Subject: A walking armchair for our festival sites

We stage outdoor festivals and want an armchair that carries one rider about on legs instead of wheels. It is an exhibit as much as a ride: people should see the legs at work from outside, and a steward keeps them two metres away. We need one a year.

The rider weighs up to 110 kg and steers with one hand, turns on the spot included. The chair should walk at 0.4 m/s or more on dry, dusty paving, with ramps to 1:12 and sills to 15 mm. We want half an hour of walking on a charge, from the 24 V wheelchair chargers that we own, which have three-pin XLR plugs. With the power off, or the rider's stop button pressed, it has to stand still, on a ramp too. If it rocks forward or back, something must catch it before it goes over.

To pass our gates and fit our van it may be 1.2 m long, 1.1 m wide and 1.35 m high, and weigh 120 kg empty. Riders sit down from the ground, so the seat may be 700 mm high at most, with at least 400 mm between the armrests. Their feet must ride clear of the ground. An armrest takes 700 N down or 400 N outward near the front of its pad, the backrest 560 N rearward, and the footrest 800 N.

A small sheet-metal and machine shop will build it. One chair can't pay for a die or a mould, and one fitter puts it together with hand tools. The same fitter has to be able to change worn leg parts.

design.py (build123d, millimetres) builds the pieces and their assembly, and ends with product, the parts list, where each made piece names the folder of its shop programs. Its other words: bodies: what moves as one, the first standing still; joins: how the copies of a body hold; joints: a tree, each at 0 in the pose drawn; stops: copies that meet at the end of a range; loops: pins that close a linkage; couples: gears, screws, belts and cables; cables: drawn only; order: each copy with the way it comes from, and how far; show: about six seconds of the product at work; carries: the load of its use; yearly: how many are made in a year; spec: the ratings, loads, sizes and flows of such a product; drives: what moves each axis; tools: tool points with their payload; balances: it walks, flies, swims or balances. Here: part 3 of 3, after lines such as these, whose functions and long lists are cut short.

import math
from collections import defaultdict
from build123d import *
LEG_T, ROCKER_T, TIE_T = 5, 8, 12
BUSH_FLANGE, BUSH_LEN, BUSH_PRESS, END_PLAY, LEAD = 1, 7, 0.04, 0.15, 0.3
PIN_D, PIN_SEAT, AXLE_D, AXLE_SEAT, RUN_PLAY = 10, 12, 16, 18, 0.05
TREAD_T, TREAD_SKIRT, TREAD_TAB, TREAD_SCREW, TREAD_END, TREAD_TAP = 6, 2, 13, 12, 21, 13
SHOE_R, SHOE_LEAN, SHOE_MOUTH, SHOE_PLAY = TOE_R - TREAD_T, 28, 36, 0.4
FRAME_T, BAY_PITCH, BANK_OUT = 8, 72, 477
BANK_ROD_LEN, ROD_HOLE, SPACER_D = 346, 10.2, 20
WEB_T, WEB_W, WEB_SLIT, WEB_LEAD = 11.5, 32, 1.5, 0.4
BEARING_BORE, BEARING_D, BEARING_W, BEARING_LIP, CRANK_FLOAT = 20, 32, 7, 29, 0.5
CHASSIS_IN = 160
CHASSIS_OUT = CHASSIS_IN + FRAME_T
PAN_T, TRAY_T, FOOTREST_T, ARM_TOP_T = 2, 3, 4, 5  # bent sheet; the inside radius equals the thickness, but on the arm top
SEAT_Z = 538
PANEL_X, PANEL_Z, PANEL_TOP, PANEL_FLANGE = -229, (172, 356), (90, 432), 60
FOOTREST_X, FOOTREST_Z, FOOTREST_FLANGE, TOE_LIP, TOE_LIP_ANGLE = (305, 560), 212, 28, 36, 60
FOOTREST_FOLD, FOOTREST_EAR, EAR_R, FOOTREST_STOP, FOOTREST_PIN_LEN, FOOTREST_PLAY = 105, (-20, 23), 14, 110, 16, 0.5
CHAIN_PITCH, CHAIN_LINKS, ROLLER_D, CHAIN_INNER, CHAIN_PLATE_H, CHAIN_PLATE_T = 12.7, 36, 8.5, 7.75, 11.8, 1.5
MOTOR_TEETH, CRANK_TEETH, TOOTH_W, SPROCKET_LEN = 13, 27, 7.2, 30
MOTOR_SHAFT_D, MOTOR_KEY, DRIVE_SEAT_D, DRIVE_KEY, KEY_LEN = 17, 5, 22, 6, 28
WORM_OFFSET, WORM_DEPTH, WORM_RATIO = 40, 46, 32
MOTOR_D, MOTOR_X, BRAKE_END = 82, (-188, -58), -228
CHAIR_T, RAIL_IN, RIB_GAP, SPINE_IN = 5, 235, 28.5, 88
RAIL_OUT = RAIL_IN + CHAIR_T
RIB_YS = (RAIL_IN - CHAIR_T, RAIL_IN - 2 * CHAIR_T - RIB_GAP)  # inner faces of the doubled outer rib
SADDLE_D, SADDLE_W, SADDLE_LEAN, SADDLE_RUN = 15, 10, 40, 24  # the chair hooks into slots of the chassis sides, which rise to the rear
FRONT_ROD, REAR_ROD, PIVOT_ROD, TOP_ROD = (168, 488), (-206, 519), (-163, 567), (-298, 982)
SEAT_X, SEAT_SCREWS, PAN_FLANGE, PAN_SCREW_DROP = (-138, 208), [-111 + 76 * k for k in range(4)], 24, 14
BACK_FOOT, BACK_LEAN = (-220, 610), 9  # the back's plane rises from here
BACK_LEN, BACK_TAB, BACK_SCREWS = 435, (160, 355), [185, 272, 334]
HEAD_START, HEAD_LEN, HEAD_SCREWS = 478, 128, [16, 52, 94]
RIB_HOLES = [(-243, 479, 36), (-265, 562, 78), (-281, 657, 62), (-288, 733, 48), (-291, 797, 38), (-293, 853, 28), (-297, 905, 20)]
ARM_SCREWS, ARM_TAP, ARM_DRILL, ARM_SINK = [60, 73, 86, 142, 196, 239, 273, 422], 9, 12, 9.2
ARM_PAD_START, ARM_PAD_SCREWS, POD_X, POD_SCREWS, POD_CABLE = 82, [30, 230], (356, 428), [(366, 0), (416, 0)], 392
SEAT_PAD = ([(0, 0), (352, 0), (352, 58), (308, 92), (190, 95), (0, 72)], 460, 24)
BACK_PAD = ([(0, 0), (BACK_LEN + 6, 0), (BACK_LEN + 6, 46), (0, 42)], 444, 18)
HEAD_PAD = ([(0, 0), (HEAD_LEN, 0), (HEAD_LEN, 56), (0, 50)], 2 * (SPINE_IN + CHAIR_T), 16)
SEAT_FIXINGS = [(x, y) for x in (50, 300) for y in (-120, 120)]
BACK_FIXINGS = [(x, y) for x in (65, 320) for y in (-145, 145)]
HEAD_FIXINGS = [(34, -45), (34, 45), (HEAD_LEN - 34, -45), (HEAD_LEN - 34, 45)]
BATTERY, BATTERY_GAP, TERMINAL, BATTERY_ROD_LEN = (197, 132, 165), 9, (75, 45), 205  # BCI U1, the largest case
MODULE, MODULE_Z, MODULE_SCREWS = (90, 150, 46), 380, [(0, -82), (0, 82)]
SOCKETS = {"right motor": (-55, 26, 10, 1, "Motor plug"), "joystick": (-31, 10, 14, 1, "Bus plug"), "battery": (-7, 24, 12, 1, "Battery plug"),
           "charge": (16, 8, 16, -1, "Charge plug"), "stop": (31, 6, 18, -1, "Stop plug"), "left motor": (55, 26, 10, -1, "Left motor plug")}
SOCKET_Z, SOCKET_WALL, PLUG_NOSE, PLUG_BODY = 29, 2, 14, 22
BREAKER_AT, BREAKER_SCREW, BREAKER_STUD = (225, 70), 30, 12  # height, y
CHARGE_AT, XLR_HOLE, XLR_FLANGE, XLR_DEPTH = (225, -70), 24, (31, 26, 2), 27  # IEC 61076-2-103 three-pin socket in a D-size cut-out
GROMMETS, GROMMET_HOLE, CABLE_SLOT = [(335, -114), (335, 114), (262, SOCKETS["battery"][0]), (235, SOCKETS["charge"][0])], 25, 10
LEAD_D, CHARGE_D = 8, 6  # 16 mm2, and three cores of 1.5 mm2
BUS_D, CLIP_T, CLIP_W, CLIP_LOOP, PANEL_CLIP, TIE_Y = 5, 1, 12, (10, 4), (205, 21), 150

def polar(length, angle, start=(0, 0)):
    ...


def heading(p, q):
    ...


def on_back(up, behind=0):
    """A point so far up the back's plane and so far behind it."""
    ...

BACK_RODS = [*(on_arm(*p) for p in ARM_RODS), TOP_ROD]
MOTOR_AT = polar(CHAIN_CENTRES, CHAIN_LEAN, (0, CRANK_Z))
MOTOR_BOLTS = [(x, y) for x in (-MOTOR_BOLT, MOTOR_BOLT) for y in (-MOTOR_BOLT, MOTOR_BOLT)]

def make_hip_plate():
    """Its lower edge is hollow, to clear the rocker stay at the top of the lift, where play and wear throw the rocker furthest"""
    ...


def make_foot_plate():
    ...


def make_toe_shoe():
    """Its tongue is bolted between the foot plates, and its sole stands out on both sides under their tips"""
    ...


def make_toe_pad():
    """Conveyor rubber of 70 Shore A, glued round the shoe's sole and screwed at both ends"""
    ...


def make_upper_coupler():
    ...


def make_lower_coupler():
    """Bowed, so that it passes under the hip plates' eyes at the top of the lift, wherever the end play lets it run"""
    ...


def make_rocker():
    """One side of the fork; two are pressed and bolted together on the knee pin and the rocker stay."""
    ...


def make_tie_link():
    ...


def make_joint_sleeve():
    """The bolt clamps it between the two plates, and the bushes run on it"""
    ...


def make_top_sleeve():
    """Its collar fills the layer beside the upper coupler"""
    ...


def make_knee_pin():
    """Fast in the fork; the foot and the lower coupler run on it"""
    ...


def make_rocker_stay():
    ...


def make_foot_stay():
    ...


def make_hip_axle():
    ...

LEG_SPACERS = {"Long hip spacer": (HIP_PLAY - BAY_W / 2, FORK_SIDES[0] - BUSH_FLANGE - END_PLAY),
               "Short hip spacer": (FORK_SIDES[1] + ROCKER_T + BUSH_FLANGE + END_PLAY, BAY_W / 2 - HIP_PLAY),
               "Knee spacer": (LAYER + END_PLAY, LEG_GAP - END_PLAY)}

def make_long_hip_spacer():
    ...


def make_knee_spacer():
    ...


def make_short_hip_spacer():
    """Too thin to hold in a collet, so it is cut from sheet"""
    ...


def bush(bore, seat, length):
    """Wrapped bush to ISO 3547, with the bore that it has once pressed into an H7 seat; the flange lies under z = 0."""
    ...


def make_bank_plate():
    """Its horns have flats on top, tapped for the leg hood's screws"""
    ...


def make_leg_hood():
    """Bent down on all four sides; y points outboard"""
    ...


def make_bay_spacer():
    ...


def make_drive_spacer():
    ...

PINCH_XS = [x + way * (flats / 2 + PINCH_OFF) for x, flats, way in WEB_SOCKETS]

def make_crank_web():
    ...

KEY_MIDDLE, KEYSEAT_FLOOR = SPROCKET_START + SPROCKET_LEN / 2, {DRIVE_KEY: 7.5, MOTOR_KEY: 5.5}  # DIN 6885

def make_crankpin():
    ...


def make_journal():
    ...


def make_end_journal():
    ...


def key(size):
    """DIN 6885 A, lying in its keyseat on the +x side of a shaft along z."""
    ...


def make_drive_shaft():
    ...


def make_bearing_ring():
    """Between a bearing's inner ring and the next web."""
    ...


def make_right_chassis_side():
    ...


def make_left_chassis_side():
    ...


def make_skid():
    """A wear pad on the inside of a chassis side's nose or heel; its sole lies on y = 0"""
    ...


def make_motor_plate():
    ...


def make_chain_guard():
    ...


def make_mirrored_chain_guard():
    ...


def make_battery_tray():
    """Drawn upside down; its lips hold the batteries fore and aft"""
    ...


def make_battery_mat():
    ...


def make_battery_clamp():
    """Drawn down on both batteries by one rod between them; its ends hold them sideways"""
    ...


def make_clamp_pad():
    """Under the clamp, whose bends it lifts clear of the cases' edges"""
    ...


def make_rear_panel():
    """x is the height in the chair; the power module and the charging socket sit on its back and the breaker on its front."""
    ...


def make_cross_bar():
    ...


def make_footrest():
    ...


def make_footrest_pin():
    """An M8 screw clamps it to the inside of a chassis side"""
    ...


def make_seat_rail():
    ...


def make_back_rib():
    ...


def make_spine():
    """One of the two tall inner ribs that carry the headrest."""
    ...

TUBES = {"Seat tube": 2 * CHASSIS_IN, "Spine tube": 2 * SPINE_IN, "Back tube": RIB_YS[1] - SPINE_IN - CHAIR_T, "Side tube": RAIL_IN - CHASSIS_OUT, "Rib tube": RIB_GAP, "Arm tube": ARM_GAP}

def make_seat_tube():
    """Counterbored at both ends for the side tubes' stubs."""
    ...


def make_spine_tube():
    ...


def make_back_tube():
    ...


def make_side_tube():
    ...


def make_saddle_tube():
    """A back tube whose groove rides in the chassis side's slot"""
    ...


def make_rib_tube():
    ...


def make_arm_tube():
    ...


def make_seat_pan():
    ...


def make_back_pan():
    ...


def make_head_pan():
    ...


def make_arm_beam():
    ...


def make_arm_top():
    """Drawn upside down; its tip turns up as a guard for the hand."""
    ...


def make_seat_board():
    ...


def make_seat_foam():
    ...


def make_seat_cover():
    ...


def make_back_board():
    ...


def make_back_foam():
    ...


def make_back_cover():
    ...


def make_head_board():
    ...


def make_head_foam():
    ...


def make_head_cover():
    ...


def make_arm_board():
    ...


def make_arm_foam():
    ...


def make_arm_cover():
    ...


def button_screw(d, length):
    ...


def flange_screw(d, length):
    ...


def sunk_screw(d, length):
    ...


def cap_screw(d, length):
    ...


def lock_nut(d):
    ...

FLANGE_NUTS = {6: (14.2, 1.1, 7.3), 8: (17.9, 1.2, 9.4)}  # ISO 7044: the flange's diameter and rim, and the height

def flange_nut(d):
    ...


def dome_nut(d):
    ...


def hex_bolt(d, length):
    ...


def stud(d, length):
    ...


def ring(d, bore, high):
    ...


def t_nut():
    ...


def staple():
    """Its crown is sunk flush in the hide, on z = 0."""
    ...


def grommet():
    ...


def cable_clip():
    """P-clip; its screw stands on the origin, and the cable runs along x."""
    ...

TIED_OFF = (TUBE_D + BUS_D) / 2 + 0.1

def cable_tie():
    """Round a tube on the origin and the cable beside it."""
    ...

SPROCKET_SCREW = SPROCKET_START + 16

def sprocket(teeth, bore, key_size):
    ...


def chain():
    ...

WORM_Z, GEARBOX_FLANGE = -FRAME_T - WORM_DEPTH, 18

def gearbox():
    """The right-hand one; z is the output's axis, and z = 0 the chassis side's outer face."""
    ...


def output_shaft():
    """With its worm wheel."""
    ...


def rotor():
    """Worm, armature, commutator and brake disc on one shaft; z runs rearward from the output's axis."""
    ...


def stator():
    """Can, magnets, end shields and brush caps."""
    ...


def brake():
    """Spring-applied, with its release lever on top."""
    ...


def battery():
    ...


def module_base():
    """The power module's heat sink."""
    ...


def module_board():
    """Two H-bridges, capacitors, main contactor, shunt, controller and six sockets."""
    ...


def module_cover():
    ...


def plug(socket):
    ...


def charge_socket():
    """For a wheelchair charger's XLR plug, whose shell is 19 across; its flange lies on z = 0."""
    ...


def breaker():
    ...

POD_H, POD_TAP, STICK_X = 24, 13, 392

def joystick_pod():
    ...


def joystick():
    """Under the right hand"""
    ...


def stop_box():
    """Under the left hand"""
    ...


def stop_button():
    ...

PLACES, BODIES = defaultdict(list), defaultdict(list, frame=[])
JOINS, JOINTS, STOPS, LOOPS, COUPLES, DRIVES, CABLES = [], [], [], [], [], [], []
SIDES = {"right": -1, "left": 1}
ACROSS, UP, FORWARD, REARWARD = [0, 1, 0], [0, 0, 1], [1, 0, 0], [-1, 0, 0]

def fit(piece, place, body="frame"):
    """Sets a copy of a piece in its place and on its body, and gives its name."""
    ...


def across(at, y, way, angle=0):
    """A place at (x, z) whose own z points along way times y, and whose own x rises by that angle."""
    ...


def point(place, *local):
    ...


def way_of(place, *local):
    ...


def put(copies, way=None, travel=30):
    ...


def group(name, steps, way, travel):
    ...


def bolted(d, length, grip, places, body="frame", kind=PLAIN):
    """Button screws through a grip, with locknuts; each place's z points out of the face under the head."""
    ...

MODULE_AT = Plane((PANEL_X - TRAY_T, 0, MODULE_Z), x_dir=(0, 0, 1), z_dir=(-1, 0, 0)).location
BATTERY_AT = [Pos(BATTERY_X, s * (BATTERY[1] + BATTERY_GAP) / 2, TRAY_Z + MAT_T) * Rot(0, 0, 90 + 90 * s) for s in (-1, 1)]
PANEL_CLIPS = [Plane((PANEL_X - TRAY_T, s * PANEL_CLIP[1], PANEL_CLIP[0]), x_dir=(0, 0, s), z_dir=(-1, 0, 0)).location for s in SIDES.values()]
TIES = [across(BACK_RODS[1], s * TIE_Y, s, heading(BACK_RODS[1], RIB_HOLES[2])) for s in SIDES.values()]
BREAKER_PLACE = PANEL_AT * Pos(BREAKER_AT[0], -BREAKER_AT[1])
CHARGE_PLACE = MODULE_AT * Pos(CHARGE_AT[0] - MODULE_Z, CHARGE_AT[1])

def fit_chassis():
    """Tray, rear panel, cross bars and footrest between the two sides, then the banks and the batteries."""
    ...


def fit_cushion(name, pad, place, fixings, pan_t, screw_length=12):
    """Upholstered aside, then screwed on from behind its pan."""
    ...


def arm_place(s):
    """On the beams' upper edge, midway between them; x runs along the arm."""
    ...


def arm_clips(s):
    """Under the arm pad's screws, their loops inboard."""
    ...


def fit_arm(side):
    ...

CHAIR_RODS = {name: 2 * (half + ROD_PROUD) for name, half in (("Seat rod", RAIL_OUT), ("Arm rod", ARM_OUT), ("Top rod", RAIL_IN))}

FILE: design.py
def fit_chair():
    """Back, rails and seat are stacked on their rods aside. The chair then hooks into the chassis sides, and the front rod locks it there."""
    def rod(piece, at):
        return fit(piece, across(at, CHAIR_RODS[piece] / 2, 1))

    def upright(piece, s, y):
        return fit(piece, across((0, 0), max(s * y, s * (y + CHAIR_T)), -1))

    def capped(s, *places):
        return put([fit("Dome nut M8", across(p, s * RAIL_OUT, s)) for p in places], [0, s, 0])

    back_at = Plane((BACK_FOOT[0], 0, BACK_FOOT[1]), x_dir=Vector(0, 0, 1).rotate(Axis.Y, -BACK_LEAN), z_dir=Vector(1, 0, 0).rotate(Axis.Y, -BACK_LEAN)).location
    head_at, seat_at, front, rods = back_at * Pos(HEAD_START, 0), Pos(0, 0, SEAT_Z), way_of(back_at, 0, 0, 1), [*BACK_RODS, PIVOT_ROD, REAR_ROD]
    chair = [put(upright("Spine", -1, SPINE_IN)), put([rod(name, p) for name, p in zip(("Arm rod", "Arm rod", "Top rod", "Seat rod", "Seat rod"), rods)], ACROSS, 420),
             put([fit("Spine tube", across(p, -SPINE_IN, 1)) for p in rods], ACROSS, 420), put(fit("Head pan", head_at), front), put(upright("Spine", 1, SPINE_IN), ACROSS, 250)]
    tied = []
    for s in SIDES.values():
        out, tubes = [0, s, 0], [fit("Saddle tube" if p == REAR_ROD else "Back tube", across(p, s * (SPINE_IN + CHAIR_T), s)) for p in rods]
        tied.append(tubes[1])
        chair += [*bolted(5, 16, CHAIR_T + PAN_T, [across(on_back(HEAD_START + up, PAN_SCREW_DROP), s * (SPINE_IN + CHAIR_T), s) for up in HEAD_SCREWS]),
                  put(tubes, out, 250), put(upright("Back rib", s, RIB_YS[1]), out, 120),
                  put([fit("Rib tube", across(p, s * (RIB_YS[1] + CHAIR_T), s)) for p in rods], out, 120), put(upright("Back rib", s, RIB_YS[0]), out, 120),
                  put(fit("Dome nut M8", across(TOP_ROD, s * RAIL_IN, s)), out)]
    chair.append(put(fit("Back pan", back_at), front))
    for s in SIDES.values():
        chair += [*bolted(5, 16, CHAIR_T + PAN_T, [across(on_back(up, PAN_SCREW_DROP), s * RAIL_IN, s) for up in BACK_SCREWS]),
                  put(upright("Seat rail", s, RAIL_IN), [0, s, 0], 70), capped(s, REAR_ROD, PIVOT_ROD)]
    chair += [*fit_cushion("Back", BACK_PAD, back_at, BACK_FIXINGS, PAN_T), *fit_cushion("Head", HEAD_PAD, head_at, HEAD_FIXINGS, PAN_T),
              *group("seat", [put(fit("Seat pan", seat_at)), *fit_cushion("Seat", SEAT_PAD, seat_at * Pos(SEAT_X[0], 0), SEAT_FIXINGS, PAN_T)], UP, 100)]
    for s in SIDES.values():
        chair += bolted(5, 16, CHAIR_T + PAN_T, [across((x, SEAT_Z - PAN_SCREW_DROP), s * RAIL_OUT, s) for x in SEAT_SCREWS])
    slot_x, slot_z = polar(SADDLE_RUN, 180 - SADDLE_LEAN)
    steps = [put(fit("Seat tube", across(FRONT_ROD, -CHASSIS_IN, 1)), UP, 80), *[put(fit("Side tube", across(FRONT_ROD, s * CHASSIS_OUT, s)), [0, s, 0], 100) for s in SIDES.values()],
             {"group": "chair", "steps": chair}, {"put": ["@chair"], "path": [[slot_x, 0, slot_z], [0, 0, 200]]}, put(rod("Seat rod", FRONT_ROD), ACROSS, 520)]
    for side, s in SIDES.items():
        steps += [capped(s, FRONT_ROD), *fit_arm(side)]
    for place, tube_copy in zip(TIES, tied):
        JOINS.append([tie := fit("Cable tie", place), tube_copy, "tie"])
        steps.append({"put": [tie], "in_place": "tied"})
    return steps


ORDER = fit_chassis() + fit_chair()


def cable(d, finish, *way):
    CABLES.append({"d": d, "finish": finish, "through": [["frame", list(p), list(direction)] for p, direction in way]})


def plug_tail(socket, aside=0):
    return point(MODULE_AT, -MODULE[0] / 2 - PLUG_BODY, SOCKETS[socket][0] + aside, SOCKET_Z), UP


def lay_cables():
    down, plug_x = [0, 0, -1], plug_tail("battery")[0][0]

    def post(k, end, facing):
        x, y, z = point(BATTERY_AT[k], end * TERMINAL[0], TERMINAL[1], BATTERY[2] + 7)
        return (x + 8 * facing, y, z)

    studs = [point(BREAKER_PLACE, 0, y, 40) for y in (-BREAKER_STUD, BREAKER_STUD)]
    (lead_z, lead_y), (charge_z, charge_y), apart = *GROMMETS[2:], LEAD_D / 2 + 0.3

    def to_plug(aside):
        y = lead_y + aside
        return ((studs[1][0], y, lead_z), REARWARD), ((PANEL_X - 5, y, lead_z), REARWARD), ((plug_x, y, lead_z + 28), UP), plug_tail("battery", aside)

    cable(LEAD_D, "black rubber", (post(0, 1, 1), FORWARD), ((post(0, 1, 1)[0] + 25, 0, post(0, 1, 1)[2]), ACROSS), (post(1, -1, 1), REARWARD))
    cable(LEAD_D, "red rubber", (post(1, 1, -1), REARWARD), (studs[0], REARWARD))
    cable(LEAD_D, "red rubber", (studs[1], FORWARD), ((studs[1][0] + 34, 28, 243), (0, -0.85, 0.53)), *to_plug(apart))
    cable(LEAD_D, "black rubber", (post(0, -1, -1), REARWARD), *to_plug(-apart))
    cable(CHARGE_D, "black rubber", (point(CHARGE_PLACE, 0, 0, -XLR_DEPTH), FORWARD), ((PANEL_X + 60, -27, 228), ACROSS), ((PANEL_X + 20, charge_y, charge_z), REARWARD),
          ((PANEL_X - 5, charge_y, charge_z), REARWARD), ((plug_x, charge_y, charge_z + 28), UP), plug_tail("charge"))
    for (side, s), unit in zip(SIDES.items(), ("joystick", "stop")):
        z, y = GROMMETS[0][0], s * (CHASSIS_IN - WORM_DEPTH)
        cable(9, "black rubber", ((MOTOR_AT[0] + BRAKE_END, y, z), REARWARD), ((PANEL_X - 10, y, z), REARWARD), ((PANEL_X - 52, y + s * 10, z - 45), down),
              ((PANEL_X - 42, s * 88, z - 86), (0.28, -s * 0.96, 0)), ((plug_x, SOCKETS[f"{side} motor"][0], z - 48), UP), plug_tail(f"{side} motor"))
        arm, inboard, k = arm_place(s), (0, -s, 0), (s + 1) // 2
        rearward, rib_x, rib_z = way_of(arm, -1, 0, 0), *polar(38, heading(BACK_RODS[1], RIB_HOLES[2]), BACK_RODS[1])

        def clipped(clips, way):
            """Both mouths of each clip's loop, in the cable's direction."""
            return [(list(Vector(point(clip, 0, *CLIP_LOOP)) + Vector(way) * end * CLIP_W / 2), way) for clip in clips for end in (-1, 1)]

        slack = [((-335, -135, 335), (-0.6, 0, -0.8)), ((-425, -135, 275), (-0.7, 0, -0.7)), ((-450, -130, 210), down), ((-400, -120, 156), FORWARD), ((-320, -75, 150), (0.8, 0.6, 0))] if s < 0 else \
                [((-335, 130, 320), (-0.4, 0, -0.9)), ((-370, 115, 230), down), ((-320, 75, 155), (0.8, -0.6, 0))]
        cable(BUS_D, "black rubber", (point(arm, POD_CABLE, 0, 0), way_of(arm, 0, 0, -1)), (point(arm, POD_CABLE - 21, 0, -21), rearward), *clipped(arm_clips(s)[::-1], rearward),
              (point(arm, ARM_SCREWS[1], -s * CLIP_LOOP[0], -26), way_of(arm, -0.8, 0, -0.6)), (point(arm, -10, s * 3, -60), rearward),
              ((rib_x, s * (RAIL_IN - 2), rib_z), inboard), ((rib_x, s * RIB_YS[1], rib_z), inboard), *[(point(TIES[k], TIED_OFF, 0, z), inboard) for z in (6, -1)],
              ((rib_x, s * 120, rib_z - 45), down), ((-290, s * 135, 450), down), *slack, *clipped(PANEL_CLIPS[k:k + 1], UP), ((plug_x, SOCKETS[unit][0], 295), UP), plug_tail(unit))


lay_cables()


def copies(piece, shape):
    return [place * shape for place in PLACES[piece]]


if __name__ == "__main__":
    assembly = Compound(children=[
        *copies("Hip plate", make_hip_plate()),  # Hip plate
        *copies("Foot plate", make_foot_plate()),  # Foot plate
        *copies("Toe shoe", make_toe_shoe()),  # Toe shoe
        *copies("Toe pad", make_toe_pad()),  # Toe pad
        *copies("Upper coupler", make_upper_coupler()),  # Upper coupler
        *copies("Lower coupler", make_lower_coupler()),  # Lower coupler
        *copies("Rocker", make_rocker()),  # Rocker
        *copies("Tie link", make_tie_link()),  # Tie link
        *copies("Joint sleeve", make_joint_sleeve()),  # Joint sleeve
        *copies("Top sleeve", make_top_sleeve()),  # Top sleeve
        *copies("Knee pin", make_knee_pin()),  # Knee pin
        *copies("Rocker stay", make_rocker_stay()),  # Rocker stay
        *copies("Foot stay", make_foot_stay()),  # Foot stay
        *copies("Hip axle", make_hip_axle()),  # Hip axle
        *copies("Long hip spacer", make_long_hip_spacer()),  # Long hip spacer
        *copies("Knee spacer", make_knee_spacer()),  # Knee spacer
        *copies("Short hip spacer", make_short_hip_spacer()),  # Short hip spacer
        *copies("Bank plate", make_bank_plate()),  # Bank plate
        *copies("Bay spacer", make_bay_spacer()),  # Bay spacer
        *copies("Drive spacer", make_drive_spacer()),  # Drive spacer
        *copies("Crank web", make_crank_web()),  # Crank web
        *copies("Crankpin", make_crankpin()),  # Crankpin
        *copies("Journal", make_journal()),  # Journal
        *copies("End journal", make_end_journal()),  # End journal
        *copies("Drive shaft", make_drive_shaft()),  # Drive shaft
        *copies("Bearing ring", make_bearing_ring()),  # Bearing ring
        *copies("Leg hood", make_leg_hood()),  # Leg hood
        *copies("Right chassis side", make_right_chassis_side()),  # Right chassis side
        *copies("Left chassis side", make_left_chassis_side()),  # Left chassis side
        *copies("Skid", make_skid()),  # Skid
        *copies("Motor plate", make_motor_plate()),  # Motor plate
        *copies("Chain guard", make_chain_guard()),  # Chain guard
        *copies("Mirrored chain guard", make_mirrored_chain_guard()),  # Mirrored chain guard
        *copies("Battery tray", make_battery_tray()),  # Battery tray
        *copies("Battery mat", make_battery_mat()),  # Battery mat
        *copies("Battery clamp", make_battery_clamp()),  # Battery clamp
        *copies("Clamp pad", make_clamp_pad()),  # Clamp pad
        *copies("Rear panel", make_rear_panel()),  # Rear panel
        *copies("Cross bar", make_cross_bar()),  # Cross bar
        *copies("Footrest", make_footrest()),  # Footrest
        *copies("Footrest pin", make_footrest_pin()),  # Footrest pin
        *copies("Seat rail", make_seat_rail()),  # Seat rail
        *copies("Back rib", make_back_rib()),  # Back rib
        *copies("Spine", make_spine()),  # Spine
        *copies("Seat tube", make_seat_tube()),  # Seat tube
        *copies("Spine tube", make_spine_tube()),  # Spine tube
        *copies("Back tube", make_back_tube()),  # Back tube
        *copies("Saddle tube", make_saddle_tube()),  # Saddle tube

        *copies("Side tube", make_side_tube()),  # Side tube
        *copies("Rib tube", make_rib_tube()),  # Rib tube
        *copies("Arm tube", make_arm_tube()),  # Arm tube
        *copies("Seat pan", make_seat_pan()),  # Seat pan
        *copies("Back pan", make_back_pan()),  # Back pan
        *copies("Head pan", make_head_pan()),  # Head pan
        *copies("Arm beam", make_arm_beam()),  # Arm beam
        *copies("Arm top", make_arm_top()),  # Arm top
        *copies("Seat board", make_seat_board()),  # Seat board
        *copies("Seat foam", make_seat_foam()),  # Seat foam
        *copies("Seat cover", make_seat_cover()),  # Seat cover
        *copies("Back board", make_back_board()),  # Back board
        *copies("Back foam", make_back_foam()),  # Back foam
        *copies("Back cover", make_back_cover()),  # Back cover
        *copies("Head board", make_head_board()),  # Head board
        *copies("Head foam", make_head_foam()),  # Head foam
        *copies("Head cover", make_head_cover()),  # Head cover
        *copies("Arm board", make_arm_board()),  # Arm board
        *copies("Arm foam", make_arm_foam()),  # Arm foam
        *copies("Arm cover", make_arm_cover()),  # Arm cover
        *copies("Pin bush", bush(PIN_D, PIN_SEAT, BUSH_LEN)),  # Pin bush
        *copies("Tie bush", bush(PIN_D, PIN_SEAT, TIE_T + 2 * BUSH_FLANGE)),  # Tie bush
        *copies("Axle bush", bush(AXLE_D, AXLE_SEAT, BUSH_LEN)),  # Axle bush
        *copies("Plate bush", bush(AXLE_D, AXLE_SEAT, LEG_T + BUSH_FLANGE)),  # Plate bush
        *copies("Rocker bush", bush(AXLE_D, AXLE_SEAT, ROCKER_T + BUSH_FLANGE)),  # Rocker bush
        *copies("Bearing outer ring", ring(BEARING_D, 24, BEARING_W)),  # Bearing outer ring
        *copies("Bearing inner ring", ring(23.8, BEARING_BORE, BEARING_W)),  # Bearing inner ring
        *copies("Right gearbox", gearbox()),  # Right gearbox
        *copies("Left gearbox", mirror(gearbox(), Plane.XY)),  # Left gearbox
        *copies("Gearbox output", output_shaft()),  # Gearbox output
        *copies("Motor stator", stator()),  # Motor stator
        *copies("Motor rotor", rotor()),  # Motor rotor
        *copies("Motor brake", brake()),  # Motor brake
        *copies("Crank sprocket", sprocket(CRANK_TEETH, DRIVE_SEAT_D, DRIVE_KEY)),  # Crank sprocket
        *copies("Motor sprocket", sprocket(MOTOR_TEETH, MOTOR_SHAFT_D, MOTOR_KEY)),  # Motor sprocket
        *copies("Chain", chain()),  # Chain
        *copies("Key 6", key(DRIVE_KEY)),  # Key 6
        *copies("Key 5", key(MOTOR_KEY)),  # Key 5
        *copies("Battery", battery()),  # Battery
        *copies("Power module base", module_base()),  # Power module base
        *copies("Power module board", module_board()),  # Power module board
        *copies("Power module cover", module_cover()),  # Power module cover
        *copies("Motor plug", plug("right motor")),  # Motor plug
        *copies("Left motor plug", plug("left motor")),  # Left motor plug
        *copies("Battery plug", plug("battery")),  # Battery plug
        *copies("Bus plug", plug("joystick")),  # Bus plug
        *copies("Stop plug", plug("stop")),  # Stop plug
        *copies("Charge plug", plug("charge")),  # Charge plug
        *copies("Charge socket", charge_socket()),  # Charge socket
        *copies("Breaker", breaker()),  # Breaker
        *copies("Grommet", grommet()),  # Grommet
        *copies("Cable clip", cable_clip()),  # Cable clip
        *copies("Cable tie", cable_tie()),  # Cable tie
        *copies("Joystick pod", joystick_pod()),  # Joystick pod
        *copies("Joystick", joystick()),  # Joystick
        *copies("Stop box", stop_box()),  # Stop box
        *copies("Stop button", stop_button()),  # Stop button
        *copies("Bank rod", stud(10, BANK_ROD_LEN)),  # Bank rod
        *copies("Seat rod", stud(8, CHAIR_RODS["Seat rod"])),  # Seat rod
        *copies("Arm rod", stud(8, CHAIR_RODS["Arm rod"])),  # Arm rod
        *copies("Top rod", stud(8, CHAIR_RODS["Top rod"])),  # Top rod
        *copies("Battery rod", stud(8, BATTERY_ROD_LEN)),  # Battery rod
        *copies("Screw M3x10", button_screw(3, 10)),  # Screw M3x10
        *copies("Screw M4x12", button_screw(4, 12)),  # Screw M4x12
        *copies("Screw M4x16", button_screw(4, 16)),  # Screw M4x16
        *copies("Screw M5x12", button_screw(5, 12)),  # Screw M5x12
        *copies("Screw M5x16", button_screw(5, 16)),  # Screw M5x16
        *copies("Screw M5x20", button_screw(5, 20)),  # Screw M5x20
        *copies("Screw M6x20", button_screw(6, 20)),  # Screw M6x20
        *copies("Screw M6x25", button_screw(6, 25)),  # Screw M6x25
        *copies("Screw M6x35", button_screw(6, 35)),  # Screw M6x35
        *copies("Screw M8x12", button_screw(8, 12)),  # Screw M8x12
        *copies("Screw M8x35", button_screw(8, 35)),  # Screw M8x35
        *copies("Flange screw M6x35", flange_screw(6, 35)),  # Flange screw M6x35
        *copies("Flange screw M6x55", flange_screw(6, 55)),  # Flange screw M6x55
        *copies("Flange screw M8x55", flange_screw(8, 55)),  # Flange screw M8x55
        *copies("Countersunk screw M4x12", sunk_screw(4, 12)),  # Countersunk screw M4x12
        *copies("Cap screw M6x30", cap_screw(6, 30)),  # Cap screw M6x30
        *copies("Bolt M8x25", hex_bolt(8, 25)),  # Bolt M8x25
        *copies("Set screw M5x8", stud(5, 8)),  # Set screw M5x8
        *copies("Locknut M3", lock_nut(3)),  # Locknut M3
        *copies("Locknut M5", lock_nut(5)),  # Locknut M5
        *copies("Locknut M6", lock_nut(6)),  # Locknut M6
        *copies("Locknut M8", lock_nut(8)),  # Locknut M8
        *copies("Locknut M10", lock_nut(10)),  # Locknut M10
        *copies("Flange nut M6", flange_nut(6)),  # Flange nut M6
        *copies("Flange nut M8", flange_nut(8)),  # Flange nut M8
        *copies("Dome nut M8", dome_nut(8)),  # Dome nut M8
        *copies("Dome nut M10", dome_nut(10)),  # Dome nut M10
        *copies("T nut", t_nut()),  # T nut
        *copies("Staple", staple()),  # Staple
        *copies("Washer M10", ring(20, 10.5, 2)),  # Washer M10
        *copies("Large washer M10", ring(30, 10.5, 2.5)),  # Large washer M10
        *copies("Large washer M8", ring(24, 8.4, 2)),  # Large washer M8
    ])

PLATE, SHEET, BARE, TAN = "aluminium 6061-T6", "aluminium 5052-H32", "#8b8b89 aluminium", "#b49468 leather"
MADE = [(PLATE, BARE, ["Hip plate", "Foot plate", "Toe shoe", "Rocker", "Bank plate", "Right chassis side", "Left chassis side", "Seat rail", "Back rib", "Spine", "Arm beam"]),
        (PLATE, "aluminium", ["Tie link", "Bay spacer", "Drive spacer", "Bearing ring", "Cross bar", "Saddle tube", *TUBES]),
        (SHEET, BARE, ["Battery tray", "Battery clamp", "Rear panel", "Footrest", "Seat pan", "Back pan", "Head pan"]),
        (SHEET, "aluminium", ["Arm top"]),
        ("structural steel S355", "zinc steel", ["Upper coupler", "Lower coupler", "Crank web"]),
        ("mild steel S235", "#5a1420 paint", ["Motor plate"]),
        ("stainless steel 303", "stainless steel", ["Joint sleeve", "Top sleeve", "Knee pin", "Rocker stay", "Foot stay", "Hip axle", "Footrest pin"]),
        ("stainless steel 420", "stainless steel", ["Crankpin"]),
        ("PA12", "#5a1420 plastic", ["Chain guard", "Mirrored chain guard"]),
        ("polycarbonate (PC)", "clear plastic", ["Leg hood"]),
        ("alloy steel 42CrMo4", "blackened steel", ["Journal", "End journal", "Drive shaft"]),
        ("acetal (POM)", "black plastic", [*LEG_SPACERS, "Skid"]),
        ("rubber NR", "#45433e rubber", ["Toe pad", "Battery mat", "Clamp pad"]),
        *[(material, finish, [f"{pad} {part}" for pad in ("Seat", "Back", "Head", "Arm")]) for part, material, finish in (("board", "plywood", "plywood"), ("foam", "foam", "#e8e0c0 foam"), ("cover", "leather", TAN))]]
GEARMOTOR = "wheelchair motor 24 V 320 W with 32:1 worm gearbox and 0.7 N m brake"
POWER_MODULE = "wheelchair power module 24 V 2 x 50 A with main contactor, timed stop input, charging input and brake outputs"
JOYSTICK = "wheelchair joystick module 24 V with power switch"
STOP_SWITCH = "latching emergency stop switch 24 V 2 A in its box"


def tapped(d, pitch, start, end):
    return {"male": False, "d": d, "pitch": pitch, "from": list(start), "to": list(end)}


def unit(name, material, finish, grams, **more):
    return {"bought": name, "material": material, "finish": finish, "grams": grams, **more}


POD_THREADS = [tapped(4, 0.7, (*p, 0), (*p, POD_TAP)) for p in POD_SCREWS]
PIECES = {name: {"folder": name.lower().replace(" ", "_"), "material": material, "finish": finish} for material, finish, names in MADE for name in names}
PIECES |= {name: {"bought": standard + name.rpartition(" ")[2], "finish": "stainless steel"} for name in PLACES for kind, standard in
           (("Screw", "ISO7380 "), ("Bolt", "ISO4017 "), ("Set screw", "ISO4026 "), ("Locknut", "ISO10511 "), ("Dome nut", "DIN1587 "), ("Washer", "ISO7089 ")) if name.startswith(kind)}
PIECES |= {name: {"bought": f"ROD M8x{length}", "finish": "stainless steel"} for name, length in (*CHAIR_RODS.items(), ("Battery rod", BATTERY_ROD_LEN))}
PIECES |= {
    "Bank rod": {"bought": f"ROD M10x{BANK_ROD_LEN}", "finish": "stainless steel"},
    "Cap screw M6x30": {"bought": "ISO4762 M6x30", "finish": "zinc steel"},
    "Countersunk screw M4x12": {"bought": "ISO10642 M4x12", "finish": "zinc steel"},
    **{f"Flange screw M{d}x{length}": unit(f"flanged button head screw M{d} x {length}, ISO 7380-2, class 10.9", "steel", "zinc steel", grams,
                                           threads=[tapped(d, pitch, (0, 0, 0), (0, 0, -length)) | {"male": True}]) for d, pitch, length, grams in ((6, 1, 35, 8.3), (6, 1, 55, 11.8), (8, 1.25, 55, 22.3))},
    **{f"Flange nut M{d}": unit(f"all-metal flanged lock nut M{d}, ISO 7044, class 10", "steel", "zinc steel", grams, threads=[tapped(d, pitch, (0, 0, 0), (0, 0, FLANGE_NUTS[d][2]))])
       for d, pitch, grams in ((6, 1, 4), (8, 1.25, 8))},
    "Bearing outer ring": {"bought": "BEARING 6804"},
    "Bearing inner ring": {"bought": "BEARING 6804"},
    "Large washer M10": unit("ISO 7093 large washer 10.5 x 30 x 2.5", "stainless steel 304", "stainless steel", 12),
    "Large washer M8": unit("ISO 7093 large washer 8.4 x 24 x 2", "stainless steel 304", "stainless steel", 6),
    "T nut": unit("pronged T-nut M5 x 8", "steel", "zinc steel", 2.5, threads=[tapped(5, 0.8, (0, 0, 1), (0, 0, -8))]),
    # The bushes run dry, in PTFE on sintered bronze on a steel back; those that are no stock length are faced from the next
    **{name: unit(f"flanged PTFE-lined plain bush ISO 3547 {sizes}", "steel", "#77726a steel", grams) for name, sizes, grams in
       (("Pin bush", "10 x 12 x 7", 2.7), ("Tie bush", "10 x 12 x 14", 4.5), ("Axle bush", "16 x 18 x 7", 4.2), ("Plate bush", "16 x 18 x 6", 3.8), ("Rocker bush", "16 x 18 x 9", 5))},
    "Staple": unit("upholstery staple 10 x 8", "steel", "zinc steel", 0.1),
    **{f"{side.title()} gearbox": unit(GEARMOTOR, "aluminium A380", "#5a1420 paint", 1150, threads=[tapped(8, 1.25, (x, y, s * FRAME_T), (x, y, s * (FRAME_T + GEARBOX_FLANGE - 1))) for x, y in MOTOR_BOLTS])
       for side, s in SIDES.items()},
    "Gearbox output": unit(GEARMOTOR, "steel", "steel", 700),
    "Motor stator": unit(GEARMOTOR, "steel", "black paint", 2200),
    "Motor rotor": unit(GEARMOTOR, "steel", "copper", 1500),
    "Motor brake": unit(GEARMOTOR, "steel", "black plastic", 750),
    **{name: unit(f"sprocket 08B-1, {teeth} teeth, bore {bore} H7 with keyway", "steel C45", "blackened steel", grams,
                  threads=[tapped(5, 0.8, (KEYSEAT_FLOOR[size] + size + 8.5, 0, SPROCKET_SCREW), (KEYSEAT_FLOOR[size] + size + 0.3, 0, SPROCKET_SCREW))])
       for name, teeth, bore, size, grams in (("Crank sprocket", CRANK_TEETH, DRIVE_SEAT_D, DRIVE_KEY, 650), ("Motor sprocket", MOTOR_TEETH, MOTOR_SHAFT_D, MOTOR_KEY, 200))},
    "Chain": unit(f"roller chain 08B-1, {CHAIN_LINKS} links", "steel", "blackened steel", 320),
    "Key 6": unit(f"parallel key DIN 6885 A 6 x 6 x {KEY_LEN}", "steel C45", "steel", 7.5),
    "Key 5": unit(f"parallel key DIN 6885 A 5 x 5 x {KEY_LEN}", "steel C45", "steel", 5.3),
    "Battery": unit("sealed lead battery U1 12 V 35 Ah", "ABS", "#26282b plastic", 10800),
    "Power module base": unit(POWER_MODULE, "aluminium A380", "aluminium", 330),
    "Power module board": unit(POWER_MODULE, "FR4", "green plastic", 220),
    "Power module cover": unit(POWER_MODULE, "PC-ABS V0", "#22305c plastic", 90),
    "Motor plug": unit("four-pole motor and brake plug 50 A, key A", "PA6-GF30 V0", "black plastic", 25),
    "Left motor plug": unit("four-pole motor and brake plug 50 A, key B", "PA6-GF30 V0", "black plastic", 25),
    "Battery plug": unit("keyed two-pole battery plug 120 A for 16 mm2", "PA6-GF30 V0", "red plastic", 35),
    "Bus plug": unit("keyed four-pole signal plug 24 V 10 A", "PA6-GF30 V0", "black plastic", 8),
    "Stop plug": unit("keyed flat two-pole signal plug 24 V 10 A", "PA6-GF30 V0", "yellow plastic", 8),
    "Charge plug": unit("keyed three-pole charging plug 24 V 12 A", "PA6-GF30 V0", "black plastic", 8),
    "Charge socket": unit("three-pin XLR panel socket 16 A, D size", "zinc", "black paint", 28),
    "Breaker": unit("resettable circuit breaker 24 V 60 A", "bakelite", "black plastic", 90),
    "Grommet": unit("split rubber grommet 19 x 25 x 3", "rubber EPDM", "black rubber", 2.5),
    "Cable clip": unit("P-clip for 5 mm cable, M5 hole", "PA6", "black plastic", 0.6),
    "Cable tie": unit("cable tie 4.8 x 120", "PA6", "black plastic", 0.6),
    "Joystick pod": unit(JOYSTICK, "PC-ABS", "#9a9c9e plastic", 180, threads=POD_THREADS),
    "Joystick": unit(JOYSTICK, "PA6", "black plastic", 20),
    "Stop box": unit(STOP_SWITCH, "PC", "#55595e plastic", 80, threads=POD_THREADS),
    "Stop button": unit(STOP_SWITCH, "PC", "#b01818 plastic", 12),
}
PIECES["Crank web"]["threads"] = [tapped(6, 1, (x, -WEB_SLIT / 2, WEB_T / 2), (x, -WEB_W / 2, WEB_T / 2)) for x in PINCH_XS]
PIECES["Toe shoe"]["threads"] = [tapped(5, 0.8, (TREAD_SCREW, side * SHOE_R, 0), (TREAD_SCREW, side * (SHOE_R - TREAD_TAP), 0)) for side in (-1, 1)]

product = {
    "name": "Walking armchair on twelve Jansen legs",
    "yearly": 1,
    "pieces": PIECES,
    "bodies": dict(BODIES),
    # Screws, nuts and rods are A2-70; the cap, flange and countersunk screws are 10.9. Threads without a locknut get medium thread locker, which is not listed as a join
    "joins": JOINS,
    "joints": JOINTS,
    "stops": STOPS,
    "loops": LOOPS,
    "couples": COUPLES,
    "drives": DRIVES,
    # It walks, but needs no power to stand: four feet or more are always down
    "balances": True,
    "tools": [{"on": "Seat cover-1", "at": [0, 0, SEAT_Z + 90], "payload_kg": 110}],
    "carries": [{"on": ["Seat cover-1"], "newtons": 1080}],
    # Rail: 24 V from two 12 V 35 Ah batteries in series, through the 60 A breaker and 16 mm2 leads to the power module's 120 A plug.
    # The breaker is thermal: it carries the 33 A of both motors at their rating, and their 100 A peak for some seconds; the leads bear 100 A without a limit.
    # Motors: one 50 A H-bridge each, 4 mm2 cores. Brakes: one 24 V 0.5 A output each, two more cores of the same cable and plug.
    # The module is set to 0.25 m/s2 in starting and in stopping, and to half speed in reverse.
    # Joystick: 24 V and data on the right arm's bus cable. There are no encoders.
    # Charging: from the XLR socket through a 10 A fuse in the module; its third pin holds the drives off.
    # Stop button: on the left arm's cable. It ramps both drives down, and 2.5 s after the press a timer drops the main contactor; without power both brakes close.
    "cables": CABLES,
    "order": ORDER,
    "show": [{"move": {"joystick.tilt": 15}, "seconds": 0.4},
             {"move": {"right crank": 720, "left crank": 720}, "seconds": 3, "steady": True},
             {"move": {"joystick.tilt": 0, "joystick.lean": 15}, "seconds": 0.3},
             {"move": {"right crank": 1080, "left crank": 360}, "seconds": 1.5, "steady": True},
             {"move": {"joystick.lean": 0}, "seconds": 0.3},
             {"move": {"footrest": FOOTREST_FOLD}, "seconds": 0.9}],
    "spec": {"grams": 99600, "volts": 24, "watts": 640,
             "loads": [*[{"on": "Arm top-1", "newtons": newtons, "way": way, "at": point(arm_place(-1), ARM_PAD_START + ARM_PAD_SCREWS[1] - 10, 0, ARM_TOP_T)}
                         for newtons, way in ((700, [0, 0, -1]), (400, [0, -1, 0]))],
                       {"on": "Back pan-1", "newtons": 560, "way": REARWARD, "at": [on_back(BACK_SCREWS[1])[0], 0, on_back(BACK_SCREWS[1])[1]]},
                       {"on": "Footrest-1", "newtons": 800, "way": [0, 0, -1], "at": [FOOTREST_X[0] + 95, -70, FOOTREST_Z]}]},
}
